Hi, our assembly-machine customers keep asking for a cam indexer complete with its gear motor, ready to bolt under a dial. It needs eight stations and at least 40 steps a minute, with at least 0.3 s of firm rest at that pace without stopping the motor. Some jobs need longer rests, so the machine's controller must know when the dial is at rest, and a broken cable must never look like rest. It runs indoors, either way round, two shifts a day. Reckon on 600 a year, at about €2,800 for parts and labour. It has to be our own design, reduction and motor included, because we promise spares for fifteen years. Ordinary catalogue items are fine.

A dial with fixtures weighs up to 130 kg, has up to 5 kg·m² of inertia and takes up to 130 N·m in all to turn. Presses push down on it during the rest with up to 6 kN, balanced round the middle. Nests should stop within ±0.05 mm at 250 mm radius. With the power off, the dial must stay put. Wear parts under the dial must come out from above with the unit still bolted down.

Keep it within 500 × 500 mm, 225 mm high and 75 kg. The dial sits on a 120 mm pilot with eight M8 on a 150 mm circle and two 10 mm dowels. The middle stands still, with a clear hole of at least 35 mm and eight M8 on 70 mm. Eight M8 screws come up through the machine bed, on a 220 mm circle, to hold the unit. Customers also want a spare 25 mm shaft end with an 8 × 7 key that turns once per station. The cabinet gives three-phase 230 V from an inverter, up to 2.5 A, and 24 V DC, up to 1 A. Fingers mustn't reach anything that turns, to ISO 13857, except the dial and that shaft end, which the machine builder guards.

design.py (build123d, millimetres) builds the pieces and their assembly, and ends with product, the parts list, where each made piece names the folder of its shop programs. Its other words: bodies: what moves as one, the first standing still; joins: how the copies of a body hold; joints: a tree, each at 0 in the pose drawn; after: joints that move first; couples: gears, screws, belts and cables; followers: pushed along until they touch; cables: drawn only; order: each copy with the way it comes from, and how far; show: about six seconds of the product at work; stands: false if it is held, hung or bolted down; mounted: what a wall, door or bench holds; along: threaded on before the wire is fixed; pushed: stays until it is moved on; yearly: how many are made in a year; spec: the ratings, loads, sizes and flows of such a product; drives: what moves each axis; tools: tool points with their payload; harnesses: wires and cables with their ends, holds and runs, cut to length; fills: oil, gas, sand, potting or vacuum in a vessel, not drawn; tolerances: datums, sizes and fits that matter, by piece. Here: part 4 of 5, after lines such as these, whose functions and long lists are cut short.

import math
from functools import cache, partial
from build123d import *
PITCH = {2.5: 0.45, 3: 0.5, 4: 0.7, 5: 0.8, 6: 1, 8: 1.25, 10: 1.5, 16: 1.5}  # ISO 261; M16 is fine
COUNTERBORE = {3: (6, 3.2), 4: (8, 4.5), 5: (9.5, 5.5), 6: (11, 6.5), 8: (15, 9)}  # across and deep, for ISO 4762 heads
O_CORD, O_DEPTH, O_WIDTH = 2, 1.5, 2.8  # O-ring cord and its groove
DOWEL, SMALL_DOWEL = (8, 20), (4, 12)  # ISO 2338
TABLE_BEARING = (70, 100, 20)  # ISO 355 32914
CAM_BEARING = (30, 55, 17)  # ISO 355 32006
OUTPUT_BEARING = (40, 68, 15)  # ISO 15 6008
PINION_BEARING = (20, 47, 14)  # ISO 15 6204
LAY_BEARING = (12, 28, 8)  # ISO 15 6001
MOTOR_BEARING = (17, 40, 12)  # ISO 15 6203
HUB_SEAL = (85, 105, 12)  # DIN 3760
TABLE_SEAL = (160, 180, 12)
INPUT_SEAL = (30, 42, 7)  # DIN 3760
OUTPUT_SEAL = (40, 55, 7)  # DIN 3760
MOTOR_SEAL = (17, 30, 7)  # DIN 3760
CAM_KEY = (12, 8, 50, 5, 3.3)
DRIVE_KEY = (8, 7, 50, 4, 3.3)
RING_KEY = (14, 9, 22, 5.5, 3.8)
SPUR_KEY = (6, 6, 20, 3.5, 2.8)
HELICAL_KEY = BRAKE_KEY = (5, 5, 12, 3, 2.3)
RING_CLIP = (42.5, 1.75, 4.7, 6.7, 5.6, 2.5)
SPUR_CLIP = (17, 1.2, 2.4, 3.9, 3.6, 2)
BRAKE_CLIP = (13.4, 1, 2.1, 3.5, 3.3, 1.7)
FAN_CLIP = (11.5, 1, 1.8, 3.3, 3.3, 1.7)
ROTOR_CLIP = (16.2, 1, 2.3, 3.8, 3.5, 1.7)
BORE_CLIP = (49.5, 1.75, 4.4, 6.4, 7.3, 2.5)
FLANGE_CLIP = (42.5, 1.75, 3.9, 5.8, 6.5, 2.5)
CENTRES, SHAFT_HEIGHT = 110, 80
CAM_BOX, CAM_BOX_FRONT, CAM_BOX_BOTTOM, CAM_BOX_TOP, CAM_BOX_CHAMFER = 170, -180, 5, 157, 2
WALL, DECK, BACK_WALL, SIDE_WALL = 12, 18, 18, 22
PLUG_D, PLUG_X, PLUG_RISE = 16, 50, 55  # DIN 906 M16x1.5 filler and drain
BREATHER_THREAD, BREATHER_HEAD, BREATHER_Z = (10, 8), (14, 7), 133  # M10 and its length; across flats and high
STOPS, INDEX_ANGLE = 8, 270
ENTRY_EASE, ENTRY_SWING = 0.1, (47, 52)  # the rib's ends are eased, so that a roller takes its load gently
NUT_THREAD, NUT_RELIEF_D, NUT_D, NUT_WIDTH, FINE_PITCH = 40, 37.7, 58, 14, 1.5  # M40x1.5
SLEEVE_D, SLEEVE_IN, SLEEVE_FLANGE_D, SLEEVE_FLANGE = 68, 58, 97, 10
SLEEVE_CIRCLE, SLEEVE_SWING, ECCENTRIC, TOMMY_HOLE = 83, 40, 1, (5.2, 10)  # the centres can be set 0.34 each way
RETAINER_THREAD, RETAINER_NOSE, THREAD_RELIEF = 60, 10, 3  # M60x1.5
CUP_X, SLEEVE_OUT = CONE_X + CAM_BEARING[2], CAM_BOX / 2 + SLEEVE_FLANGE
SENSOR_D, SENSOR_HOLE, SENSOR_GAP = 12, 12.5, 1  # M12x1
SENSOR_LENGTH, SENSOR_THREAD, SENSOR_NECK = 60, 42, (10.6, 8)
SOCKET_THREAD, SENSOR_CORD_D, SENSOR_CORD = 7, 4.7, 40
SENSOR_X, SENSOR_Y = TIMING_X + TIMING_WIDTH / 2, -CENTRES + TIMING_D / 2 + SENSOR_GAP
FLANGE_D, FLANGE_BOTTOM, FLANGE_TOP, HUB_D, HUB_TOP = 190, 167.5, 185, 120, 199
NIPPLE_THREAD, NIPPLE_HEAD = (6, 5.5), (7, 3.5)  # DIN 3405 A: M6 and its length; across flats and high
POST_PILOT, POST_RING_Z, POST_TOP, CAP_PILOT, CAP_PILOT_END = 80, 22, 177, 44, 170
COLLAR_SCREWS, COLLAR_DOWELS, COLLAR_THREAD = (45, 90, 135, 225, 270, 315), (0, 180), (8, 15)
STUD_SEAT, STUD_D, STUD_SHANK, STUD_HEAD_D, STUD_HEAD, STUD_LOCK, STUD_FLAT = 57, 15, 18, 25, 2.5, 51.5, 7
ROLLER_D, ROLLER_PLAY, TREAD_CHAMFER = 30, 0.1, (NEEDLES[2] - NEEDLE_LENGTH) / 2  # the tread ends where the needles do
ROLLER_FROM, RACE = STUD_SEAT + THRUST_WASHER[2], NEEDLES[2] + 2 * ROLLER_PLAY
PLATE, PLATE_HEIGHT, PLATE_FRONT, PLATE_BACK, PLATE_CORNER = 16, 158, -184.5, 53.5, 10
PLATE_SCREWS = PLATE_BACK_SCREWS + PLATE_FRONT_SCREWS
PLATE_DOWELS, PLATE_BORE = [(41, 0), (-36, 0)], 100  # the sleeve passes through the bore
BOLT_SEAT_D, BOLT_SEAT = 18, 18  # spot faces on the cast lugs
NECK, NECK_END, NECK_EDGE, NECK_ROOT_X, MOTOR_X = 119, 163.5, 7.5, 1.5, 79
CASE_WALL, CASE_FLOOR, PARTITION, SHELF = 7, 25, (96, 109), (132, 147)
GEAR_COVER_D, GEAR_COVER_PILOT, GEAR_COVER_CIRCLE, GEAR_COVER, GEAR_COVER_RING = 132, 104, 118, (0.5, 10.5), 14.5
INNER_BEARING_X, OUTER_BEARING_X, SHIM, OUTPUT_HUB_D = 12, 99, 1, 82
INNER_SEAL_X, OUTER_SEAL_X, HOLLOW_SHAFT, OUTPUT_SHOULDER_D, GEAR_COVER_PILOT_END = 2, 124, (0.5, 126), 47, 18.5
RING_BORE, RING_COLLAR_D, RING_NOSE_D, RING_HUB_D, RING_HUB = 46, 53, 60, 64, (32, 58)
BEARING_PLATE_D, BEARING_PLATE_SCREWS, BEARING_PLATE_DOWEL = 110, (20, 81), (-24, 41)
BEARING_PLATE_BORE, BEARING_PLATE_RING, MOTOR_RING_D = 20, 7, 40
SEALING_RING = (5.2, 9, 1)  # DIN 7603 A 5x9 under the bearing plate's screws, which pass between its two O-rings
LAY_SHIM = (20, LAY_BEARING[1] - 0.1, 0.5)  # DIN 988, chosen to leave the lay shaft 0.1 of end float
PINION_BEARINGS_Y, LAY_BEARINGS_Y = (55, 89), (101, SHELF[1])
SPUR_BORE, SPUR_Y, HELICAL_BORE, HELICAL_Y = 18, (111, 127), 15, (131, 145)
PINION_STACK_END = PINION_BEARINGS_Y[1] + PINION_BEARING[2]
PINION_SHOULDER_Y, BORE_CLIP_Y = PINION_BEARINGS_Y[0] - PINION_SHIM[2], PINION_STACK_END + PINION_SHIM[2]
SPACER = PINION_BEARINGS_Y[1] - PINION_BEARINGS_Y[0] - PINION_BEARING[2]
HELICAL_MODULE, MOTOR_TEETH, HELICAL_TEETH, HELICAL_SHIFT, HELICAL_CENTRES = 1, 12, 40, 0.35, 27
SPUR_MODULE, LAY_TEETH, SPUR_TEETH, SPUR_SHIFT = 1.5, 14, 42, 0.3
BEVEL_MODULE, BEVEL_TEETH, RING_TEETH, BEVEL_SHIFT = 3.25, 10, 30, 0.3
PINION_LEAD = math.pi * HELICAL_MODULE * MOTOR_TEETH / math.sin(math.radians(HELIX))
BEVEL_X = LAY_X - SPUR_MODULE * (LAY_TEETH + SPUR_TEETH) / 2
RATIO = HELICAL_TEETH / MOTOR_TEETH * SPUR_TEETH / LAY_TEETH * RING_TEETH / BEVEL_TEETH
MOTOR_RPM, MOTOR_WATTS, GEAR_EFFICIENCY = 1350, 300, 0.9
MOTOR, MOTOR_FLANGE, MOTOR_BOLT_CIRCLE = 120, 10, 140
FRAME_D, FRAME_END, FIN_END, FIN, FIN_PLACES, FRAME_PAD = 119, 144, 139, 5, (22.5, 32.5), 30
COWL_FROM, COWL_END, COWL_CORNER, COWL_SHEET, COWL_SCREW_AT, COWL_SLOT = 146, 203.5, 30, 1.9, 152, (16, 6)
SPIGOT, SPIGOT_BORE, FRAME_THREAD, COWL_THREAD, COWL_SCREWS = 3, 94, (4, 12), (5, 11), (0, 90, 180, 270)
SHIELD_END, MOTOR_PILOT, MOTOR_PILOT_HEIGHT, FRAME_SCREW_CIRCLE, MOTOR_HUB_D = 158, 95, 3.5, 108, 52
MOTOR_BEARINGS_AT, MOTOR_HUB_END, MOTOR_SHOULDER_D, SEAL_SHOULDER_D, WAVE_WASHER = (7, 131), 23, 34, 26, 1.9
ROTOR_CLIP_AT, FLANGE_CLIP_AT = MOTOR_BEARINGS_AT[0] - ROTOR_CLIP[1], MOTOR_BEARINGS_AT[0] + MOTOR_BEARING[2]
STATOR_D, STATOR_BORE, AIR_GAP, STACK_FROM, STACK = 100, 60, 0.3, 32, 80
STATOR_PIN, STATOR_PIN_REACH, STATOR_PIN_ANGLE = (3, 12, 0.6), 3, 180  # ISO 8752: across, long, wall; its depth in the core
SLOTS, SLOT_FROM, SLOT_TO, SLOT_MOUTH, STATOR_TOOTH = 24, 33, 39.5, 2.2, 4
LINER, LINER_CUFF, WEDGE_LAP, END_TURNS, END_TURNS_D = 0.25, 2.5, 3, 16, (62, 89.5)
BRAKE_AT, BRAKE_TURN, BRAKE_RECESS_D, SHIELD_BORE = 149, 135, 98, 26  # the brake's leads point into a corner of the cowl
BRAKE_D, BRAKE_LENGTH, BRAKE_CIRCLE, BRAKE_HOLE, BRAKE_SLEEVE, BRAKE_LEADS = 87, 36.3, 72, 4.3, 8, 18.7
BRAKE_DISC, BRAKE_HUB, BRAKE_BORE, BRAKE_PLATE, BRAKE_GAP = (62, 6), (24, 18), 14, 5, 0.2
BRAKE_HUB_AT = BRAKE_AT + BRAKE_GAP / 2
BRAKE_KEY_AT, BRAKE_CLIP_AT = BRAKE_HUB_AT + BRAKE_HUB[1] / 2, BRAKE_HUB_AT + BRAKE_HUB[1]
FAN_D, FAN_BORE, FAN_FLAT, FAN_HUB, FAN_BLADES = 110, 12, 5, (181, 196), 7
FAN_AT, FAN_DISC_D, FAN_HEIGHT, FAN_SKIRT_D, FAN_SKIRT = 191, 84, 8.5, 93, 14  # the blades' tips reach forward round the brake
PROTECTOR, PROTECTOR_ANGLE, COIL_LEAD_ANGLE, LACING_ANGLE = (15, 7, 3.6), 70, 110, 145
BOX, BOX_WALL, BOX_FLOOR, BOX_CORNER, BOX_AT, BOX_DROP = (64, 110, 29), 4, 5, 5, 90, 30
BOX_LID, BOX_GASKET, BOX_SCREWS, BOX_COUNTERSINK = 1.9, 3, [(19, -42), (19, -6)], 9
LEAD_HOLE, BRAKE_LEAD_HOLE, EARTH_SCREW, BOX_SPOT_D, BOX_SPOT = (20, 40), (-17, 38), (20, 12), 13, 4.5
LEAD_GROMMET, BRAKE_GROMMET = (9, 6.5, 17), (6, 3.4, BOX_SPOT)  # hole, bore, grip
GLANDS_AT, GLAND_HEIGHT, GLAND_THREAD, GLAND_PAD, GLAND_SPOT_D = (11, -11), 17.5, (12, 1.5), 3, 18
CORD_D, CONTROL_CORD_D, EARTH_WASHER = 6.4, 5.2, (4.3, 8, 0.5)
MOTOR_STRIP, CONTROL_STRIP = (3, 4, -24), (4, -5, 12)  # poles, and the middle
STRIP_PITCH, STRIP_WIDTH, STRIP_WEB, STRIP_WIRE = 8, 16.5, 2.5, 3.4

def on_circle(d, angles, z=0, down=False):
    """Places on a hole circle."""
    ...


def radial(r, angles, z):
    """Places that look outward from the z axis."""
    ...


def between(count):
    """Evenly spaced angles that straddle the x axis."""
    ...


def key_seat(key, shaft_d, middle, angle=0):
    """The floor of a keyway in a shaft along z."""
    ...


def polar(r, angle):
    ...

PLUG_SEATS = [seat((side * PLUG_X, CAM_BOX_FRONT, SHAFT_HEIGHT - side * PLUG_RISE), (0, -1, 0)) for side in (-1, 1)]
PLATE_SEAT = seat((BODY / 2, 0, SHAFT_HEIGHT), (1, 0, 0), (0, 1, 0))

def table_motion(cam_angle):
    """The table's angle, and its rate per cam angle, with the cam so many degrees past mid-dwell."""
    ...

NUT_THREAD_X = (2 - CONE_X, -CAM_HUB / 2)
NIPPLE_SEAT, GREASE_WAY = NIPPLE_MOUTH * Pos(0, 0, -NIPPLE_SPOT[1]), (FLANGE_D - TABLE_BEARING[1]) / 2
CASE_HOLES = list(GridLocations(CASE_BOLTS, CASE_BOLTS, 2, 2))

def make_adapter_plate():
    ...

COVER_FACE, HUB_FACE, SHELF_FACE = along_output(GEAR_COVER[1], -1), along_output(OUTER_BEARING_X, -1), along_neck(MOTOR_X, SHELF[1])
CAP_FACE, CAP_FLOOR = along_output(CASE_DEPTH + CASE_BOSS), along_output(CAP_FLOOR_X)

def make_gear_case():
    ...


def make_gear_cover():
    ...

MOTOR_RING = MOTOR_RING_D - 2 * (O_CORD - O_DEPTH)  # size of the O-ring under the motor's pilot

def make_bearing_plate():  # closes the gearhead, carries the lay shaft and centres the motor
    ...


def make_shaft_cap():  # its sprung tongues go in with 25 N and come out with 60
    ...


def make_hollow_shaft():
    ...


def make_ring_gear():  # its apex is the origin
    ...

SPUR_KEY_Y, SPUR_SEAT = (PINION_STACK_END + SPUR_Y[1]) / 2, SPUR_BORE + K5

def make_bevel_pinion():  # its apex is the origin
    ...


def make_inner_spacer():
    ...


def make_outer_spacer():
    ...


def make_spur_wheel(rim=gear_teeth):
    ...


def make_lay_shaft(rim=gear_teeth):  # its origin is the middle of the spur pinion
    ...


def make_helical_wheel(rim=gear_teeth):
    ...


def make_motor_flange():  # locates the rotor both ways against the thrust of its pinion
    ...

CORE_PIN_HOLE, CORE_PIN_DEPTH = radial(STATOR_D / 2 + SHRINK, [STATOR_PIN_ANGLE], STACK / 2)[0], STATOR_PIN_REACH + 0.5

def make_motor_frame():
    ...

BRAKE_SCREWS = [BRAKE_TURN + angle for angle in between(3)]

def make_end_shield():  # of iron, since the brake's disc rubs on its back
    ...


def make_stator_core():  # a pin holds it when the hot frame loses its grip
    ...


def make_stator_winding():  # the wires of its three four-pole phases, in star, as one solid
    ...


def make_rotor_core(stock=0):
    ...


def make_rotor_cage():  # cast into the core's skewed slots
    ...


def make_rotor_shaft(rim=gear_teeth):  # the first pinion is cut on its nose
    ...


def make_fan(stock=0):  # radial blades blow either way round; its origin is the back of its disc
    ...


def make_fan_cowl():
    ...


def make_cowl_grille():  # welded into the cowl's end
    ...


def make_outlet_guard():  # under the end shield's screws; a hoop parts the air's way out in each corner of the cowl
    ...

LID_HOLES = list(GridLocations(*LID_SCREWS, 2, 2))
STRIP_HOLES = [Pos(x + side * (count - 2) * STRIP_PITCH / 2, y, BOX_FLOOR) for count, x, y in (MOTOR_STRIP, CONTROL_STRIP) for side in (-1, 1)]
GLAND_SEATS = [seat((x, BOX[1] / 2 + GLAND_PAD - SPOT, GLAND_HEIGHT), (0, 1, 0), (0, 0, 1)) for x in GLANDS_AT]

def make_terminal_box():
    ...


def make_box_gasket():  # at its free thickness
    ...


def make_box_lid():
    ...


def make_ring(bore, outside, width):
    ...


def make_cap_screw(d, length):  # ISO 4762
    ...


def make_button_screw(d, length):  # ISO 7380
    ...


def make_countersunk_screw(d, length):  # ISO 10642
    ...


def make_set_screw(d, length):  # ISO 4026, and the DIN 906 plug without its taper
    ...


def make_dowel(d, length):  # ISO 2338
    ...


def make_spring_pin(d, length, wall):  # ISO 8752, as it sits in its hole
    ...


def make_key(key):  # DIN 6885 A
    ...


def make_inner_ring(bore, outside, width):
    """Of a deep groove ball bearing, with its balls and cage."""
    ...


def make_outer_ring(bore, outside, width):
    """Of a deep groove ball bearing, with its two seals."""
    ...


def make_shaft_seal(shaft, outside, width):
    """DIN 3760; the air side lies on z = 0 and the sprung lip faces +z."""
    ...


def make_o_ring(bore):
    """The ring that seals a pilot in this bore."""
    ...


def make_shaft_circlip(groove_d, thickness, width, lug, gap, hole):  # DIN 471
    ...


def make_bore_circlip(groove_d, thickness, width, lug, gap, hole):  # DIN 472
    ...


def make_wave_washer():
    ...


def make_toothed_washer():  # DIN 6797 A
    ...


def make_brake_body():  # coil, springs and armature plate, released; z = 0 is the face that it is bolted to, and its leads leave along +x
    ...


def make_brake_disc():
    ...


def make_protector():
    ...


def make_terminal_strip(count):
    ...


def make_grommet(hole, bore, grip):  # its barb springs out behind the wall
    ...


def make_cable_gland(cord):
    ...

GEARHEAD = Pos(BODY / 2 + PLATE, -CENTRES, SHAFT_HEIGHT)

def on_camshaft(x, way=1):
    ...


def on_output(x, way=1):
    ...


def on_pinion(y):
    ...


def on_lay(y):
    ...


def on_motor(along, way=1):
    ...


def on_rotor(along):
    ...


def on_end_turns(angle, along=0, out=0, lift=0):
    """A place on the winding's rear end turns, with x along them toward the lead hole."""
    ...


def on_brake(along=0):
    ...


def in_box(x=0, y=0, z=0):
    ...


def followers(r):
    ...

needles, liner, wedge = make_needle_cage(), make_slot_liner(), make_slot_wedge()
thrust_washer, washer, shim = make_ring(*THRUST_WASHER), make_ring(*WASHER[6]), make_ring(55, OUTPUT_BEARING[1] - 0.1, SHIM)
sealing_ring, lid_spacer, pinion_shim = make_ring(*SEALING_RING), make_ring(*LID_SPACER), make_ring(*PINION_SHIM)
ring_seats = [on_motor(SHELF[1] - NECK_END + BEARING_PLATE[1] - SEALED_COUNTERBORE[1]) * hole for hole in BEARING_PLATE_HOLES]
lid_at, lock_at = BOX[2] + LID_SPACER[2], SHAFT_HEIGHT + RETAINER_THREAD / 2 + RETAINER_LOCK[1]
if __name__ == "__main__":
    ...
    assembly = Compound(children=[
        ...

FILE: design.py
        *[place * thrust_washer for place in followers(STUD_SEAT)],  # Thrust washer
        *[place * make_set_screw(6, 10) for place in on_circle(2 * STUD_LOCK, between(STOPS), SHAFT_HEIGHT + STUD_FLAT + 10)],  # Stud set screw

        PLATE_SEAT * make_adapter_plate(),  # Adapter plate-1

        *[PLATE_SEAT * Pos(*hole, PLATE - COUNTERBORE[8][1]) * make_cap_screw(8, 20) for hole in PLATE_SCREWS],  # Plate screw
        *[PLATE_SEAT * Pos(*hole, -DOWEL[1] / 2) * make_dowel(*DOWEL) for hole in PLATE_DOWELS],  # Plate dowel
        *[on_output(BOLT_SEAT) * hole * make_cap_screw(10, 30) for hole in CASE_HOLES],  # Gearhead screw

        GEARHEAD * make_gear_case(),  # Gear case-1
        on_output(GEAR_COVER[0]) * make_gear_cover(),  # Gear cover-1
        on_output(GEAR_COVER_RING) * make_o_ring(GEAR_COVER_PILOT),  # Gear cover O-ring-1
        *[on_output(GEAR_COVER[0] + COUNTERBORE[5][1], -1) * hole * make_cap_screw(5, 12) for hole in on_circle(GEAR_COVER_CIRCLE, 6)],  # Gear cover screw
        GEARHEAD * CAP_FACE * make_shaft_cap(),  # Shaft cap-1
        on_output(0) * make_hollow_shaft(),  # Hollow shaft-1
        on_output(BEVEL_X, -1) * make_ring_gear(),  # Ring gear-1
        on_output(0) * key_seat(RING_KEY, RING_BORE, sum(RING_HUB) / 2, 180) * make_key(RING_KEY),  # Ring gear key-1
        on_output(RING_HUB[1]) * make_shaft_circlip(*RING_CLIP),  # Ring gear circlip-1
        *[on_output(x) * make_inner_ring(*OUTPUT_BEARING) for x in (INNER_BEARING_X, OUTER_BEARING_X)],  # Output bearing inner ring
        *[on_output(x) * make_outer_ring(*OUTPUT_BEARING) for x in (INNER_BEARING_X, OUTER_BEARING_X)],  # Output bearing outer ring
        *[on_output(x) * shim for x in (INNER_BEARING_X - SHIM, OUTER_BEARING_X + OUTPUT_BEARING[2])],  # Shim
        *[on_output(x, way) * make_shaft_seal(*OUTPUT_SEAL) for x, way in ((INNER_SEAL_X, 1), (OUTER_SEAL_X, -1))],  # Output seal
        on_pinion(0) * make_bevel_pinion(),  # Bevel pinion-1
        *[on_pinion(y) * make_inner_ring(*PINION_BEARING) for y in PINION_BEARINGS_Y],  # Pinion bearing inner ring
        *[on_pinion(y) * make_outer_ring(*PINION_BEARING) for y in PINION_BEARINGS_Y],  # Pinion bearing outer ring
        on_pinion(PINION_BEARINGS_Y[1] - SPACER) * make_inner_spacer(),  # Inner spacer-1
        on_pinion(PINION_BEARINGS_Y[1] - SPACER) * make_outer_spacer(),  # Outer spacer-1
        *[on_pinion(y) * pinion_shim for y in (PINION_SHOULDER_Y, PINION_STACK_END)],  # Pinion shim
        on_pinion(BORE_CLIP_Y) * make_bore_circlip(*BORE_CLIP),  # Bore circlip-1
        on_pinion(SPUR_Y[0]) * make_spur_wheel(),  # Spur wheel-1
        on_pinion(0) * key_seat(SPUR_KEY, SPUR_BORE, SPUR_KEY_Y) * make_key(SPUR_KEY),  # Spur wheel key-1
        on_pinion(SPUR_Y[1]) * make_shaft_circlip(*SPUR_CLIP),  # Spur wheel circlip-1
        on_lay(sum(SPUR_Y) / 2) * make_lay_shaft(),  # Lay shaft-1
        on_lay(HELICAL_Y[0]) * make_helical_wheel(),  # Helical wheel-1
        on_lay(0) * key_seat(HELICAL_KEY, HELICAL_BORE, sum(HELICAL_Y) / 2) * make_key(HELICAL_KEY),  # Helical wheel key-1
        *[on_lay(y) * make_inner_ring(*LAY_BEARING) for y in LAY_BEARINGS_Y],  # Lay bearing inner ring
        *[on_lay(y) * make_outer_ring(*LAY_BEARING) for y in LAY_BEARINGS_Y],  # Lay bearing outer ring
        on_lay(LAY_BEARINGS_Y[1] + LAY_BEARING[2]) * make_ring(*LAY_SHIM),  # Lay shim-1
        on_motor(SHELF[1] - NECK_END) * make_bearing_plate(),  # Bearing plate-1
        on_motor(SHELF[1] - NECK_END + BEARING_PLATE_RING) * make_o_ring(BEARING_PLATE_D),  # Bearing plate O-ring-1
        on_motor(-MOTOR_PILOT_HEIGHT - O_DEPTH / 2) * make_o_ring(MOTOR_RING),  # Motor O-ring-1
        *[place * sealing_ring for place in ring_seats],  # Sealing ring
        *[place * Pos(0, 0, SEALING_RING[2]) * make_cap_screw(5, 16) for place in ring_seats],  # Bearing plate screw
        GEARHEAD * SHELF_FACE * Pos(*BEARING_PLATE_DOWEL, -SMALL_DOWEL[1] / 2) * make_dowel(*SMALL_DOWEL),  # Bearing plate dowel-1

        on_motor(0) * make_motor_flange(),  # Motor flange-1
        *[on_motor(MOTOR_FLANGE) * hole * make_cap_screw(8, 25) for hole in on_circle(MOTOR_BOLT_CIRCLE, between(4))],  # Motor screw
        on_motor(MOTOR_SEAL[2] - MOTOR_PILOT_HEIGHT + 0.5, -1) * make_shaft_seal(*MOTOR_SEAL),  # Motor seal-1
        on_motor(0) * make_motor_frame(),  # Motor frame-1
        *[on_motor(COUNTERBORE[4][1], -1) * hole * make_cap_screw(4, 16) for hole in on_circle(FRAME_SCREW_CIRCLE, between(4))],  # Flange screw
        on_motor(FRAME_END) * make_end_shield(),  # End shield-1
        on_motor(SHIELD_END) * make_outlet_guard(),  # Outlet guard-1
        *[on_motor(SHIELD_END + COWL_SHEET) * hole * make_cap_screw(4, 25) for hole in on_circle(FRAME_SCREW_CIRCLE, between(4))],  # Shield screw
        on_motor(STACK_FROM) * make_stator_core(),  # Stator core-1
        on_motor(STACK_FROM) * CORE_PIN_HOLE * Pos(0, 0, -STATOR_PIN_REACH) * make_spring_pin(*STATOR_PIN),  # Stator pin-1
        *[on_motor(STACK_FROM - LINER_CUFF) * place * liner for place in on_circle(0, SLOTS)],  # Slot liner
        *[on_motor(STACK_FROM - LINER_CUFF) * place * wedge for place in on_circle(0, SLOTS)],  # Slot wedge
        on_motor(STACK_FROM) * make_stator_winding(),  # Stator winding-1
        on_end_turns(PROTECTOR_ANGLE) * make_protector(),  # Thermal protector-1
        on_rotor(0) * make_rotor_shaft(),  # Rotor shaft-1
        on_rotor(STACK_FROM) * make_rotor_core(),  # Rotor core-1
        on_rotor(STACK_FROM) * make_rotor_cage(),  # Rotor cage-1
        *[on_rotor(along) * make_inner_ring(*MOTOR_BEARING) for along in MOTOR_BEARINGS_AT],  # Motor bearing inner ring
        *[on_motor(along) * make_outer_ring(*MOTOR_BEARING) for along in MOTOR_BEARINGS_AT],  # Motor bearing outer ring
        on_rotor(ROTOR_CLIP_AT) * make_shaft_circlip(*ROTOR_CLIP),  # Rotor circlip-1
        on_motor(FLANGE_CLIP_AT) * make_bore_circlip(*FLANGE_CLIP),  # Flange circlip-1
        on_motor(MOTOR_BEARINGS_AT[1] + MOTOR_BEARING[2]) * make_wave_washer(),  # Wave washer-1
        on_brake() * make_brake_body(),  # Brake body-1
        on_rotor(BRAKE_HUB_AT) * make_brake_disc(),  # Brake disc-1
        on_rotor(0) * key_seat(BRAKE_KEY, BRAKE_BORE, BRAKE_KEY_AT) * make_key(BRAKE_KEY),  # Brake key-1
        on_rotor(BRAKE_CLIP_AT) * make_shaft_circlip(*BRAKE_CLIP),  # Brake circlip-1
        *[on_motor(BRAKE_AT) * hole * make_cap_screw(4, 45) for hole in on_circle(BRAKE_CIRCLE, BRAKE_SCREWS, BRAKE_LENGTH)],  # Brake screw
        on_rotor(FAN_AT) * make_fan(),  # Fan-1
        on_rotor(FAN_HUB[1]) * make_shaft_circlip(*FAN_CLIP),  # Fan circlip-1
        on_motor(COWL_FROM) * make_fan_cowl(),  # Fan cowl-1
        on_motor(COWL_END - COWL_SHEET) * make_cowl_grille(),  # Cowl grille-1
        *[on_motor(0) * place * make_button_screw(COWL_THREAD[0], 10) for place in radial(MOTOR / 2, COWL_SCREWS, COWL_SCREW_AT)],  # Cowl screw

        in_box() * make_terminal_box(),  # Terminal box-1
        *[in_box(*hole, BOX_FLOOR) * make_countersunk_screw(4, 12) for hole in BOX_SCREWS],  # Box screw
        in_box(*LEAD_HOLE, BOX_SPOT) * make_grommet(*LEAD_GROMMET),  # Lead grommet-1
        in_box(*BRAKE_LEAD_HOLE, BOX_SPOT) * make_grommet(*BRAKE_GROMMET),  # Brake grommet-1
        in_box(*EARTH_SCREW, BOX_SPOT) * make_toothed_washer(),  # Earth lock washer-1
        in_box(*EARTH_SCREW, BOX_SPOT + EARTH_WASHER[2]) * make_button_screw(4, 12),  # Earth screw-1
        in_box(*MOTOR_STRIP[1:], BOX_FLOOR) * make_terminal_strip(MOTOR_STRIP[0]),  # Terminal strip-1
        in_box(*CONTROL_STRIP[1:], BOX_FLOOR) * make_terminal_strip(CONTROL_STRIP[0]),  # Control strip-1
        *[in_box(z=STRIP_WIRE + 3) * hole * make_cap_screw(2.5, 10) for hole in STRIP_HOLES],  # Strip screw
        in_box() * GLAND_SEATS[0] * make_cable_gland(CORD_D),  # Cable gland-1
        in_box() * GLAND_SEATS[1] * make_cable_gland(CONTROL_CORD_D),  # Control gland-1
        in_box(z=BOX[2]) * make_box_gasket(),  # Box gasket-1
        *[in_box(z=BOX[2]) * hole * lid_spacer for hole in LID_HOLES],  # Lid spacer
        in_box(z=lid_at) * make_box_lid(),  # Box lid-1
        *[in_box(z=lid_at + BOX_LID) * hole * make_button_screw(3, 10) for hole in LID_HOLES],  # Lid screw
    ])


# ================================================================ product
GREY = "#84857c"
PAINT, PHOSPHATE, GROUND = f"{GREY} paint", f"{GREY} steel", "ground steel"
RIGHT, LEFT, BACK, FRONT, ABOVE, BELOW = [1, 0, 0], [-1, 0, 0], [0, 1, 0], [0, -1, 0], [0, 0, 1], [0, 0, -1]
SIDES = ((1, LEFT), (2, RIGHT))
CAM_RPM = MOTOR_RPM / RATIO
CAM_TORQUE = round(GEAR_EFFICIENCY * MOTOR_WATTS / (CAM_RPM * math.pi / 30))  # N m
MOTOR_VOLTS, MOTOR_AMPS, BRAKE_AMPS, TRIP_AMPS = 230, 1.9, 0.83, 0.1
PHASES = (("U", "brown"), ("V", "black"), ("W", "grey"))
CONTROL_CORES = (("BRAKE+", "brown", BRAKE_AMPS), ("BRAKE-", "blue", BRAKE_AMPS), ("TRIP1", "black", TRIP_AMPS), ("TRIP2", "white", TRIP_AMPS))
TABLE_TORQUE, TABLE_THRUST, DIAL_KG = 150, 7000, 150  # N m, N, kg
SHOW_TURNS, SHOW_STEP = 4, 22.5  # of the camshaft


def copies(name, count):
    return [f"{name}-{k + 1}" for k in range(count)]


def point(place):
    return [round(c, 3) for c in place.position]


def way(place):
    return [round(c, 5) for c in place.z_axis.direction]


def thread(male, d, pitch, start, end):
    return {"male": male, "d": d, "pitch": pitch, "from": point(start), "to": point(end)}


def axial_thread(male, d, pitch, start, end, x=0):
    return thread(male, d, pitch, Pos(x, 0, start), Pos(x, 0, end))


def made(name, material, finish, **more):
    return {name: {"folder": name.lower().replace(" ", "_"), "material": material, "finish": finish, **more}}


def unit(name, material, finish, grams, **more):
    return {"bought": name, "material": material, "finish": finish, "grams": grams, **more}


def seal(size, grams, finish="black rubber", kind="AS"):
    return unit("rotary shaft seal {} x {} x {}, type {}, nbr".format(*size, kind), "rubber", finish, grams)


def key(size, grams):
    return unit("parallel key DIN6885 A {} x {} x {}, steel C45".format(*size), "steel C45", "bright steel", grams)


def o_ring(bore):
    return {"bought": f"ORING {bore - 2 * O_DEPTH:g}x{O_CORD}"}


def ball_bearing(name, number, size, inner_grams, outer_grams):
    bought = "deep groove ball bearing {}-2RS, {} x {} x {}".format(number, *size)
    return {f"{name} bearing {ring} ring": unit(bought, "bearing steel 100Cr6", GROUND, grams) for ring, grams in (("inner", inner_grams), ("outer", outer_grams))}


def taper_bearing(name, number, size, cup_grams, cone_grams):
    bought = "taper roller bearing {}, {} x {} x {}".format(number, *size)
    return {f"{name} bearing {ring}": unit(bought, "bearing steel 100Cr6", GROUND, grams) for ring, grams in (("cup", cup_grams), ("cone", cone_grams))}


def rings(name, copy):
    return [f"{name} bearing inner ring-{copy}", f"{name} bearing outer ring-{copy}"]


def behind_sensor(distance):
    return [SENSOR_X, SENSOR_Y + SENSOR_LENGTH + distance, SHAFT_HEIGHT]


def put(what, side=None, travel=None, **more):
    step = {"put": [what] if isinstance(what, str) else what, **more}
    return {**step, "from": side, "travel": travel} if side else step


def rolled(cam_angle, start):
    """Degrees that the roller which starts at this table angle has turned on the rib; it reverses at mid-index."""
    turned, reach = 0, ROLLER_FROM + RACE / 2
    for angle in range(round(cam_angle)):
        swing = (start + table_motion(angle)[0] - 90) % 360 - 180
        if abs(swing) < ENTRY_SWING[0]:
            along, across = polar(1, math.radians(swing))
            turned -= math.copysign((CENTRES - reach * along) / (ROLLER_D / 2) - abs(across), swing)
    return round(turned)


def pose(cam_angle):
    return {"cam": cam_angle, "table": round(table_motion(cam_angle)[0], 3),
            **{f"roller {n}": rolled(cam_angle, start) for n, start in enumerate(between(STOPS), 1)}}


def box_point(up, along, out):
    return point(in_box(up, along, out))


def poles(strip, side, off=0):
    """Ways into a terminal strip, so many poles above its middle; side 1 faces the glands."""
    _, x, y = strip
    mouth = box_point(x + off * STRIP_PITCH, y + side * STRIP_WIDTH / 2, BOX_FLOOR + STRIP_WIRE)
    name = "Terminal strip-1" if strip == MOTOR_STRIP else "Control strip-1"
    return {"on": name, "by": "screw", "at": mouth, "out": [0, side, 0], "row": ABOVE, "pitch": STRIP_PITCH}


def past_gland(n, distance):
    return point(in_box() * GLAND_SEATS[n] * Pos(0, 0, distance))


def leads(copy, place, **more):
    return {"on": copy, "by": "lead", "at": point(place), "out": way(place), **more}


def gland(cord):
    return unit(f"cable gland M12x1.5 for a {cord} mm cord, nylon, IP68", "pa6", "light grey plastic", 3.9, threads=[axial_thread(True, *GLAND_THREAD, 0, -8)])


BRAKE = f"spring-applied brake 4 N m, 24 V, bore {BRAKE_BORE}, {BRAKE_D} x {BRAKE_LENGTH}"

product = {
    "name": "Roller gear cam indexer with gear motor",
    "yearly": 600,
    "pieces": {
        **made("Housing", "cast iron", PAINT, threads=[thread(False, PLUG_D, PITCH[PLUG_D], place, place * Pos(0, 0, -WALL)) for place in PLUG_SEATS]),
        **made("Inspection cover", "mild steel S235", PAINT),
        **made("Cover gasket", "vulcanised fibre", "brown fibre"),
        **made("Cam", "case-hardening steel 20MnCr5", GROUND),  # carburised; the rib's working flanks are ground from the finished bore
        **made("Input shaft", "alloy steel 42CrMo4", PHOSPHATE, threads=[axial_thread(True, NUT_THREAD, FINE_PITCH, *NUT_THREAD_X)]),
        **made("Eccentric sleeve", "steel C45", PHOSPHATE, threads=[
            axial_thread(False, RETAINER_THREAD, FINE_PITCH, SLEEVE_FLANGE, CUP_X + RETAINER_NOSE - CAM_BOX / 2, ECCENTRIC)]),
        **made("Bearing retainer", "steel C45", PHOSPHATE, threads=[axial_thread(True, RETAINER_THREAD, FINE_PITCH, RETAINER_NOSE, SLEEVE_OUT - CUP_X)]),
        **made("Timing cam", "aluminium 6061-T6", PAINT),
        **made("Dwell target", "mild steel S235", PHOSPHATE),
        **made("Sensor bracket", "structural steel S355", PAINT),
        **made("Post", "steel C45", PHOSPHATE),
        **made("Post cap", "steel C45", PHOSPHATE),
        **made("Height ring", "steel C45", GROUND),
        **made("Preload ring", "steel C45", GROUND),
        **made("Turret", "alloy steel 42CrMo4", "steel"),
        **made("Output flange", "steel C45", PHOSPHATE),
        **made("Follower stud", "case-hardening steel 20MnCr5", GROUND),  # hard on the raceway only, so that a jam cannot snap its shank
        **made("Roller", "bearing steel 100Cr6", GROUND),
        **made("Adapter plate", "mild steel S235", PAINT),
        **made("Gear case", "aluminium A356", PAINT),
        **made("Gear cover", "aluminium 6061-T6", "aluminium"),
        **made("Bearing plate", "aluminium 6061-T6", "aluminium"),
        **made("Shaft cap", "PP", f"{GREY} plastic"),
        **made("Hollow shaft", "alloy steel 42CrMo4", GROUND),
        **made("Ring gear", "nitriding steel 31CrMoV9", "grey steel"),  # the pair is nitrided, so that no quench moves its finished flanks
        **made("Bevel pinion", "nitriding steel 31CrMoV9", "grey steel"),
        **made("Inner spacer", "steel C45", "steel"),
        **made("Outer spacer", "steel C45", "steel"),
        **made("Spur wheel", "case-hardening steel 16MnCr5", "steel"),
        **made("Lay shaft", "case-hardening steel 16MnCr5", "steel"),
        **made("Helical wheel", "case-hardening steel 16MnCr5", "steel"),
        **made("Motor flange", "aluminium 6061-T6", PAINT),
        **made("Motor frame", "aluminium 6063-T6", PAINT),
        **made("End shield", "cast iron", PAINT),
        **made("Stator core", "electrical steel M400-50A", "dark grey steel"),
        **made("Slot liner", "polyester film", "white plastic", flexible=True),
        **made("Slot wedge", "polyester film", "white plastic", flexible=True),
        **made("Stator winding", "copper winding", "copper"),
        **made("Rotor shaft", "alloy steel 42CrMo4", GROUND),
        **made("Rotor core", "electrical steel M400-50A", "dark grey steel"),
        **made("Rotor cage", "aluminium A380", "aluminium"),  # bars and rings are sized for this alloy's 23% IACS
        **made("Fan", "PA6", "black plastic"),
        **made("Fan cowl", "steel DC01", PAINT),
        **made("Cowl grille", "steel DC01", PAINT),
        **made("Outlet guard", "steel DC01", PAINT),
        **made("Terminal box", "aluminium A356", PAINT, threads=[
            thread(False, *GLAND_THREAD, place, place * Pos(0, 0, -BOX_WALL - GLAND_PAD)) for place in GLAND_SEATS]),
        **made("Box gasket", "foam", "black rubber"),  # closed-cell neoprene
        **made("Box lid", "steel DC01", PAINT),  # bare under its screws, which earth it

        **taper_bearing("Cam", 32006, CAM_BEARING, 56, 114),
        **taper_bearing("Table", 32914, TABLE_BEARING, 160, 330),
        **ball_bearing("Output", 6008, OUTPUT_BEARING, 91, 99),
        **ball_bearing("Pinion", 6204, PINION_BEARING, 50, 58),
        **ball_bearing("Lay", 6001, LAY_BEARING, 10, 12),
        **ball_bearing("Motor", 6203, MOTOR_BEARING, 30, 36),
        "Needle cage": unit("needle roller and cage bearing K17x21x17", "bearing steel 100Cr6", GROUND, 9.5),
        "Thrust washer": unit("thrust washer AS1528, 15 x 28 x 1", "spring steel", GROUND, 3.4),
        "Shim": unit("shim ring 55 x 68 x 1, steel, DIN 988", "steel DC01", "steel", 9.8),
        "Pinion shim": unit("bearing shim ring 40 x 47 x 0.5, steel", "steel DC01", "steel", 1.9),
        "Lay shim": unit("shim ring 20 x 28 x 0.5, steel, DIN 988", "steel DC01", "steel", 1.2),
        "Sealing ring": unit("flat sealing ring DIN 7603 5 x 9 x 1, copper, for M5", "copper", "copper", 0.4),
        "Stator pin": unit("slotted spring pin ISO 8752 3 x 12, heavy duty, 6.32 kN", "spring steel", "blackened steel", 0.4, flexible=True),
        "Lid spacer": unit("round spacer M3 x 2, plain, outside 5", "brass, nickel plated", "nickel", 0.2),
        "Wave washer": unit("wave spring washer for bearing 6203, 39.6 x 33.2 x 0.5, 3 high when free, 70 N", "spring steel", "blackened steel", 1.4, flexible=True),
        "Table seal": seal(TABLE_SEAL, 130),
        "Hub seal": seal(HUB_SEAL, 75, PHOSPHATE, "BS, steel case"),
        "Input seal": seal(INPUT_SEAL, 10),
        "Output seal": seal(OUTPUT_SEAL, 17),
        "Motor seal": seal(MOTOR_SEAL, 7.4, kind="A"),
        "Sleeve O-ring": o_ring(SLEEVE_D),
        "Retainer O-ring": o_ring(CAM_BEARING[1]),
        "Post O-ring": o_ring(POST_PILOT),
        "Gear cover O-ring": o_ring(GEAR_COVER_PILOT),
        "Bearing plate O-ring": o_ring(BEARING_PLATE_D),
        "Motor O-ring": o_ring(MOTOR_RING),
        "Cam key": key(CAM_KEY, 36),
        "Drive key": key(DRIVE_KEY, 21),
        "Ring gear key": key(RING_KEY, 19),
        "Spur wheel key": key(SPUR_KEY, 5.3),
        "Helical wheel key": key(HELICAL_KEY, 2.1),
        "Brake key": key(BRAKE_KEY, 2.1),
        "Ring gear circlip": unit("shaft circlip DIN 471 45 x 1.75, groove 42.5 x 1.85", "spring steel", "blackened steel", 7.2, flexible=True),
        "Spur wheel circlip": unit("shaft circlip DIN 471 18 x 1.2, groove 17 x 1.3", "spring steel", "blackened steel", 1.1, flexible=True),
        "Brake circlip": unit("shaft circlip DIN 471 14 x 1, groove 13.4 x 1.1", "spring steel", "blackened steel", 0.65, flexible=True),
        "Fan circlip": unit("shaft circlip DIN 471 12 x 1, groove 11.5 x 1.1", "spring steel", "blackened steel", 0.5, flexible=True),
        "Rotor circlip": unit("shaft circlip DIN 471 17 x 1, groove 16.2 x 1.1", "spring steel", "blackened steel", 0.8, flexible=True),
        "Flange circlip": unit("bore circlip DIN 472 40 x 1.75, groove 42.5 x 1.85", "spring steel", "blackened steel", 4.7, flexible=True),
        "Bore circlip": unit("bore circlip DIN 472 47 x 1.75, groove 49.5 x 1.85", "spring steel", "blackened steel", 6.5, flexible=True),
        "Cam lock nut": unit("precision lock nut M40 x 1.5, 58 x 14, radial screws", "steel C45", "blackened steel", 143, threads=[
            axial_thread(False, NUT_THREAD, FINE_PITCH, 0, NUT_WIDTH)]),
        "Oil plug": unit("taper screw plug DIN906 M16x1.5, steel, hexagon socket 8", "mild steel S235", PHOSPHATE, 12.3, threads=[
            axial_thread(True, PLUG_D, PITCH[PLUG_D], 0, -10)]),
        "Breather": unit("breather plug M10x1.5 with felt filter, 14 across flats", "brass, nickel plated", "nickel", 12, threads=[
            axial_thread(True, BREATHER_THREAD[0], PITCH[BREATHER_THREAD[0]], 0, -BREATHER_THREAD[1])]),
        "Grease nipple": unit("funnel grease nipple M6, DIN 3405 A, with ball check", "free-cutting steel 11SMnPb30", "zinc steel", 1.9, threads=[
            axial_thread(True, NIPPLE_THREAD[0], PITCH[NIPPLE_THREAD[0]], 0, -NIPPLE_THREAD[1])]),
        "Sight glass": unit("push-in oil sight glass 30 x 8, polyamide window in an nbr jacket", "rubber", f"{GREY} plastic", 4),  # clear over a grey reflector
        "Dwell sensor": unit("inductive sensor M12, ferrous only, flush, 2 mm, PNP normally open 24 V, plug M12", "brass, nickel plated", "nickel", 28, threads=[
            axial_thread(True, SENSOR_D, 1, 0, -SENSOR_THREAD), axial_thread(True, SENSOR_D, 1, -SENSOR_LENGTH, -SENSOR_THREAD - SENSOR_NECK[1])]),
        "Sensor socket": unit("cable socket M12, A-coded, 4 poles, straight, IP67", "pa6", "black plastic", 14, threads=[
            axial_thread(False, SENSOR_D, 1, SOCKET_THREAD, 0)]),
        "Sensor nut": unit("hex lock nut M12x1, 17 across flats, 4 high", "brass, nickel plated", "nickel", 4.6, threads=[axial_thread(False, SENSOR_D, 1, 0, 4)]),
        "Brake body": unit(BRAKE, "mild steel S235", "zinc steel", 820),
        "Brake disc": unit(BRAKE, "steel hub, aluminium disc with linings", "black linings", 80),
        "Thermal protector": unit("thermal protector 120 C, 250 V 5 A, normally closed, leads", "PBT-GF30", "white plastic", 1),
        "Terminal strip": unit("terminal strip, 3 poles, 2.5 mm2, 450 V, 24 A", "pa6", "white plastic", 6.6),
        "Control strip": unit("terminal strip, 4 poles, 2.5 mm2, 450 V, 24 A", "pa6", "white plastic", 8.8),
        "Lead grommet": unit("sleeve grommet for a 9 mm hole, bore 6.5", "rubber", "black rubber", 0.8),
        "Brake grommet": unit("sleeve grommet for a 6 mm hole, bore 3.4", "rubber", "black rubber", 0.25),
        "Cable gland": gland(CORD_D),
        "Control gland": gland(CONTROL_CORD_D),
        "Earth lock washer": unit("toothed lock washer DIN 6797 A 4.3", "spring steel", "zinc steel", 0.1),
        "Cover screw": {"bought": "ISO4762 M6x16"},
        "Sleeve screw": {"bought": "ISO4017 M6x20"},
        "Sleeve washer": {"bought": "ISO7089 M6"},
        "Retainer set screw": unit("set screw M5x16 with a brass pad", "steel C45", "blackened steel", 2, threads=[axial_thread(True, 5, PITCH[5], 0, -16)]),
        "Timing set screw": {"bought": "ISO4026 M6x8"},
        "Target screw": {"bought": "ISO4762 M3x10", "finish": PHOSPHATE},
        "Bracket screw": {"bought": "ISO4762 M5x12"},
        "Post screw": {"bought": "ISO4762 M6x16"},
        "Cap screw": {"bought": "ISO4762 M6x25", "finish": PHOSPHATE},
        "Turret screw": {"bought": "ISO4762 M8x25"},
        "Turret dowel": {"bought": "ISO2338 8x20"},
        "Stud set screw": {"bought": "ISO4026 M6x10"},
        "Plate screw": {"bought": "ISO4762 M8x20", "finish": PHOSPHATE},
        "Plate dowel": {"bought": "ISO2338 8x20"},
        "Gearhead screw": {"bought": "ISO4762 M10x30", "finish": PHOSPHATE},
        "Gear cover screw": {"bought": "ISO4762 M5x12"},
        "Bearing plate screw": {"bought": "ISO4762 M5x16"},
        "Bearing plate dowel": {"bought": "ISO2338 4x12"},
        "Motor screw": {"bought": "ISO4762 M8x25", "finish": PHOSPHATE},
        "Flange screw": {"bought": "ISO4762 M4x16"},
        "Shield screw": {"bought": "ISO4762 M4x25"},
        "Brake screw": {"bought": "ISO4762 M4x45"},
        "Cowl screw": {"bought": "ISO7380 M5x10", "finish": PHOSPHATE},
        "Box screw": {"bought": "ISO10642 M4x12"},
        "Earth screw": {"bought": "ISO7380 M4x12"},
        "Strip screw": {"bought": "ISO4762 M2.5x10"},
        "Lid screw": {"bought": "ISO7380 M3x10"},
    },

    "bodies": {  # balls, rollers, needles and their cages move with the inner race
        "housing": ["Housing-1"],
        "camshaft": ["Cam-1", "Input shaft-1", "Cam key-1", "Drive key-1", "Cam lock nut-1", *copies("Cam bearing cone", 2), "Timing cam-1",
                     "Dwell target-1", "Target screw-1", *copies("Timing set screw", 2), "Hollow shaft-1", "Ring gear-1", "Ring gear key-1",
                     "Ring gear circlip-1", *copies("Output bearing inner ring", 2)],
        "table": ["Turret-1", "Output flange-1", *copies("Turret screw", len(COLLAR_SCREWS)), *copies("Turret dowel", 2),
                  *copies("Table bearing cup", 2), "Hub seal-1", "Grease nipple-1",
                  *[copy for name in ("Follower stud", "Needle cage", "Thrust washer", "Stud set screw") for copy in copies(name, STOPS)]],
        **{f"roller {n}": [roller] for n, roller in enumerate(copies("Roller", STOPS), 1)},
        "pinion shaft": ["Bevel pinion-1", *copies("Pinion bearing inner ring", 2), "Inner spacer-1", "Spur wheel-1", "Spur wheel key-1", "Spur wheel circlip-1"],
        "lay shaft": ["Lay shaft-1", "Helical wheel-1", "Helical wheel key-1", *copies("Lay bearing inner ring", 2)],
        "rotor": ["Rotor shaft-1", "Rotor core-1", "Rotor cage-1", *copies("Motor bearing inner ring", 2), "Rotor circlip-1",
                  "Brake disc-1", "Brake key-1", "Brake circlip-1", "Fan-1", "Fan circlip-1"],
    },
    "joins": [
        *[[copy, host, "press"] for host, pressed in {
            "Housing-1": ["Sight glass-1", "Table seal-1", *copies("Plate dowel", 2)],
            "Input shaft-1": copies("Cam bearing cone", 2),
            "Bearing retainer-1": ["Input seal-1"],
            "Bearing retainer-2": ["Input seal-2"],
            "Post-1": copies("Table bearing cone", 2),
            "Turret-1": ["Table bearing cup-1", *copies("Follower stud", STOPS)],
            "Output flange-1": ["Table bearing cup-2", "Hub seal-1", *copies("Turret dowel", 2)],
            "Gear case-1": ["Output seal-2", "Bearing plate dowel-1"],
            "Gear cover-1": ["Output seal-1"],
            "Hollow shaft-1": ["Ring gear-1", *copies("Output bearing inner ring", 2)],
            "Bevel pinion-1": ["Spur wheel-1", *copies("Pinion bearing inner ring", 2)],
            "Lay shaft-1": ["Helical wheel-1", *copies("Lay bearing inner ring", 2)],
            "Motor flange-1": ["Motor seal-1"],
            "Motor frame-1": ["Stator core-1", "Stator pin-1", "Lead grommet-1"],  # the core is shrunk in
            "Rotor shaft-1": ["Rotor core-1", *copies("Motor bearing inner ring", 2)],
        }.items() for copy in pressed],
        ["Shaft cap-1", "Gear case-1", "snap"],
        ["Rotor cage-1", "Rotor core-1", "overmould"],
        *[[liner, host, "glue"] for liner in copies("Slot liner", SLOTS) for host in ("Stator core-1", "Stator winding-1")],  # varnish
        *[[wedge, "Stator winding-1", "glue"] for wedge in copies("Slot wedge", SLOTS)],  # varnish
        ["Thermal protector-1", "Stator winding-1", "glue"],  # laced to the end turns and varnished with them
        ["Cowl grille-1", "Fan cowl-1", "weld"],  # TIG, dressed flush
    ],
    "joints": [
        {"name": "cam", "type": "hinge", "on": "housing", "moves": "camshaft", "at": point(on_camshaft(0)), "axis": RIGHT},
        {"name": "table", "type": "hinge", "on": "housing", "moves": "table", "at": [0, 0, SHAFT_HEIGHT], "axis": ABOVE},
        *[{"name": f"roller {n}", "type": "hinge", "on": "table", "moves": f"roller {n}", "at": point(place), "axis": way(place)}
          for n, place in enumerate(followers(ROLLER_FROM + RACE / 2), 1)],
        {"name": "pinion", "type": "hinge", "on": "housing", "moves": "pinion shaft", "at": point(on_pinion(PINION_BEARINGS_Y[1])), "axis": BACK},
        {"name": "lay", "type": "hinge", "on": "housing", "moves": "lay shaft", "at": point(on_lay(SPUR_Y[1])), "axis": BACK},
        {"name": "rotor", "type": "hinge", "on": "housing", "moves": "rotor", "at": point(on_motor(STACK_FROM + STACK / 2)), "axis": BACK},
    ],
    "couples": [
        {"follows": "pinion", "drive": "cam", "ratio": RING_TEETH / BEVEL_TEETH, "between": ["Bevel pinion-1", "Ring gear-1"]},
        {"follows": "lay", "drive": "pinion", "ratio": -SPUR_TEETH / LAY_TEETH, "between": ["Lay shaft-1", "Spur wheel-1"]},
        {"follows": "rotor", "drive": "lay", "ratio": -HELICAL_TEETH / MOTOR_TEETH, "between": ["Rotor shaft-1", "Helical wheel-1"]},
    ],
    "followers": [{"joint": "table", "between": [roller, "Cam-1"], "pushed": True} for roller in copies("Roller", STOPS)],  # the rib holds it both ways
    "drives": [{"joint": "cam", "by": ["Stator core-1", "Rotor core-1"], "rated": CAM_TORQUE, "peak": round(1.8 * CAM_TORQUE),
                "speed": 6 * CAM_RPM, "brake": True}],  # the inverter limits the peak and stops in the dwell; without current the brake closes
    "tools": [{"on": "Output flange-1", "at": [0, 0, FLANGE_TOP], "payload_kg": DIAL_KG}],
    "fills": [{"in": "Housing-1", "of": "mineral oil", "litres": 1.7},  # to the middle of the sight glass
              {"in": "Gear case-1", "of": "grease", "litres": 0.65}],  # semi-fluid, so that the wheel of each stage dips
    "order": [
        put("Housing-1"),
        put("Cam-1", path=[[0, 0, 6], [0, CENTRES, 0], [0, 0, 145]]),  # through the turret's throat, onto a plastic cradle that is drawn out once the shaft is in
        {"group": "keyed shaft", "steps": [put("Input shaft-1"), put("Cam key-1", BACK, 20)]},
        put("@keyed shaft", RIGHT, 290),
        put("Cam lock nut-1", LEFT, 140),  # a hook spanner holds it through the throat while the shaft is turned
        *[step for n, side in SIDES for step in (
            put(f"Cam bearing cone-{n}", side, 140),
            {"group": f"sleeve {n}", "steps": [put(f"Eccentric sleeve-{n}"), put(f"Sleeve O-ring-{n}", [-c for c in side], 12), put(f"Cam bearing cup-{n}", side, 40)]},
            put(f"@sleeve {n}", side, 140),
            put(copies("Sleeve washer", 8)[4 * n - 4:4 * n], side, 20),
            put(copies("Sleeve screw", 8)[4 * n - 4:4 * n], side, 30),
            {"group": f"retainer {n}", "steps": [put(f"Bearing retainer-{n}"), put(f"Retainer O-ring-{n}", [-c for c in side], 10), put(f"Input seal-{n}", side, 15)]},
            put(f"@retainer {n}", side, 125),
            put(f"Retainer set screw-{n}", ABOVE, 25))],
        {"group": "post", "steps": [put("Post-1"), put("Post O-ring-1", ABOVE, 165)]},
        put("@post", BELOW, 185),
        put(copies("Post screw", 8), BELOW, 30),
        put("Height ring-1", ABOVE, 150),  # the cam's axis over the post's shoulder, less the studs' axes over the lower cone's back
        put("Table bearing cone-1", ABOVE, 150),
        put("Table seal-1", ABOVE, 30),
        {"group": "flange", "steps": [put("Output flange-1"), put("Table bearing cup-2", ABOVE, 45), put(copies("Turret dowel", 2), BELOW, 15)]},
        *[{"group": f"follower {n}", "steps": [
            put(f"Follower stud-{n}"), *[put(f"{name}-{n}", [-c for c in way(place)], 40) for name in ("Needle cage", "Roller", "Thrust washer")]]}
          for n, place in enumerate(followers(0), 1)],
        {"group": "turret", "steps": [
            put("Turret-1"),
            put("Table bearing cup-1", BELOW, 25),
            *[put(f"@follower {n}", way(place), 25) for n, place in enumerate(followers(0), 1)],
            put(copies("Stud set screw", STOPS), ABOVE, 70),  # with threadlocker
            put("@flange", ABOVE, 20),
            put(copies("Turret screw", len(COLLAR_SCREWS)), BELOW, 30)]},  # with threadlocker
        put("@turret", ABOVE, 150),  # with the cam at mid-dwell, two rollers slide down astride its rib
        put("Table bearing cone-2", ABOVE, 45),
        put("Preload ring-1", ABOVE, 25),
        put("Post cap-1", ABOVE, 30),
        put(copies("Cap screw", 8), ABOVE, 35),
        put("Hub seal-1", ABOVE, 20),
        put("Grease nipple-1", way(NIPPLE_SEAT), 12),
        put("Cover gasket-1", BACK, 10),
        put("Inspection cover-1", BACK, 10),
        put([*copies("Cover screw", 4), "Breather-1"], BACK, 20),
        put(["Sight glass-1", *copies("Oil plug", 2)], FRONT, 15),  # plugs and breather with thread sealant
        put(copies("Plate dowel", 2), RIGHT, 15),
        put("Adapter plate-1", RIGHT, 90),
        put(copies("Plate screw", 4), RIGHT, 35),
        put("Drive key-1", BACK, 15),

        {"group": "pinion shaft", "steps": [
            put("Bevel pinion-1"), put(rings("Pinion", 1), BACK, 85), put(["Inner spacer-1", "Outer spacer-1"], BACK, 70),
            put(rings("Pinion", 2), BACK, 50), put("Spur wheel key-1", RIGHT, 10)]},
        {"group": "lay shaft", "steps": [
            put("Lay shaft-1"), put("Helical wheel key-1", way(on_lay(0) * key_seat(HELICAL_KEY, HELICAL_BORE, 0)), 10),
            put("Helical wheel-1", BACK, 30), put(rings("Lay", 1), FRONT, 15), put(rings("Lay", 2), BACK, 15)]},
        {"group": "spur stage", "steps": [put("@lay shaft"), put("Spur wheel-1", LEFT, 20)]},  # in mesh, since the wheel lies between the shaft's front bearing and its helical wheel
        {"group": "output shaft", "steps": [
            put("Hollow shaft-1"), put("Ring gear key-1", FRONT, 15), put("Ring gear-1", RIGHT, 100), put("Ring gear circlip-1", RIGHT, 75),
            put(rings("Output", 1), LEFT, 35), put(rings("Output", 2), RIGHT, 35)]},
        {"group": "gear cover", "steps": [put("Gear cover-1"), put("Gear cover O-ring-1", RIGHT, 20), put("Shim-1", RIGHT, 25), put("Output seal-1", LEFT, 15)]},
        {"group": "bearing plate", "steps": [put("Bearing plate-1"), put("Bearing plate O-ring-1", FRONT, 12), put("Lay shim-1", FRONT, 12)]},
        {"group": "rotor pack", "steps": [put("Rotor core-1"), put("Rotor cage-1", BACK, 100)]},  # the cage is cast in before the core is ground
        {"group": "front shield", "steps": [put("Motor flange-1"), put(rings("Motor", 1), BACK, 25), put("Flange circlip-1", BACK, 10)]},
        {"group": "rotor", "steps": [
            put("Rotor shaft-1"), put("@rotor pack", BACK, 165), put(rings("Motor", 2), BACK, 50), put("@front shield", FRONT, 65),
            put("Rotor circlip-1", FRONT, 45), put("Motor seal-1", FRONT, 45)]},
        {"group": "stator", "steps": [
            put("Stator core-1"), put(copies("Slot liner", SLOTS), BACK, 90), put("Stator winding-1", in_place="wound"),
            put(copies("Slot wedge", SLOTS), BACK, 105), put("Thermal protector-1", BACK, 10)]},
        {"group": "cowl", "steps": [put("Fan cowl-1"), put("Cowl grille-1", BACK, 10)]},
        {"group": "motor", "steps": [
            put("Motor frame-1"),
            put("@stator", BACK, 135),  # shrunk into the warm frame
            put("Stator pin-1", LEFT, 20),  # its hole in the core is drilled now, through the frame's
            put("Terminal box-1", LEFT, 10),
            put([*copies("Box screw", 2), "Lead grommet-1", "Brake grommet-1", "Earth lock washer-1", "Terminal strip-1", "Control strip-1"], LEFT, 50),
            put(["Earth screw-1", *copies("Strip screw", 4)], LEFT, 40),
            put("Cable gland-1", BACK, 15),
            put("Control gland-1", BACK, 15),
            put("@rotor", FRONT, 185),
            put(copies("Flange screw", 4), FRONT, 25),
            put("Wave washer-1", BACK, 65),
            put("End shield-1", BACK, 75),
            put("Outlet guard-1", BACK, 50),
            put(copies("Shield screw", 4), BACK, 30),
            put("Brake key-1", path=[[8 * c for c in way(on_rotor(0) * key_seat(BRAKE_KEY, BRAKE_BORE, 0))], [0, 55, 0]]),
            put(["Brake disc-1", "Brake body-1"], BACK, 55),
            put("Brake circlip-1", BACK, 40),
            put(copies("Brake screw", 3), BACK, 65),
            put("Fan-1", BACK, 25),
            put("Fan circlip-1", BACK, 20),
            put("@cowl", BACK, 60),
            *[put(f"Cowl screw-{n}", way(on_motor(0) * place), 15) for n, place in enumerate(radial(0, COWL_SCREWS, 0), 1)],
            put("Box gasket-1", LEFT, 10),
            put(copies("Lid spacer", 4), LEFT, 10),
            put("Box lid-1", LEFT, 10),
            put(copies("Lid screw", 4), LEFT, 14)]},
        {"group": "gear motor", "steps": [
            put("Gear case-1"),
            put("Pinion shim-1", BACK, 115),  # chosen by a trial of the bevel pair's contact, while the pinion still slides out
            put("@pinion shaft", BACK, 135),
            put("Pinion shim-2", BACK, 65),
            put("Bore circlip-1", BACK, 65),
            put("@spur stage", BACK, 70),  # the pinion's nose stands on an anvil bar through the empty output bores, so that no force passes through the balls
            put("Spur wheel circlip-1", BACK, 40),
            put("Shim-2", LEFT, 125),
            put("@output shaft", LEFT, 135),
            put("@gear cover", LEFT, 35),
            put(copies("Gear cover screw", 6), LEFT, 25),  # the cover's shim sets the bevel pair's backlash
            put("Bearing plate dowel-1", BACK, 30),
            put("@bearing plate", BACK, 25),
            put(copies("Sealing ring", 4), BACK, 15),
            put(copies("Bearing plate screw", 4), BACK, 30),
            put("Motor O-ring-1", BACK, 10),
            put("Output seal-2", RIGHT, 25),
            put("Shaft cap-1", RIGHT, 15),
            put("@motor", BACK, 40, lead=round(PINION_LEAD, 1), at=point(on_motor(0))),
            put(["Motor screw-1", "Motor screw-2"], path=[[0, 30, 0], [0, 0, -40]]),
            put(["Motor screw-3", "Motor screw-4"], path=[[0, 30, 0], [0, 0, 40]])]},
        put("@gear motor", RIGHT, 75),
        put(copies("Gearhead screw", 4), RIGHT, 40),
        put("Sensor bracket-1", LEFT, 30),
        put(copies("Bracket screw", 2), LEFT, 45),
        {"group": "sensor", "steps": [put("Dwell sensor-1"), put("Sensor nut-2", FRONT, 45)]},
        put("@sensor", BACK, 45),
        put("Sensor nut-1", path=[[0, -32, 0], [-50, 0, 0]]),
        put("Sensor socket-1", BACK, 20),
        {"group": "timing cam", "steps": [put("Timing cam-1"), put("Dwell target-1", BACK, 10), put("Target screw-1", BACK, 20)]},  # with threadlocker
        put("@timing cam", LEFT, 60),
        *[put(f"Timing set screw-{n}", side, 15) for n, side in ((1, ABOVE), (2, FRONT))],  # with threadlocker
    ],
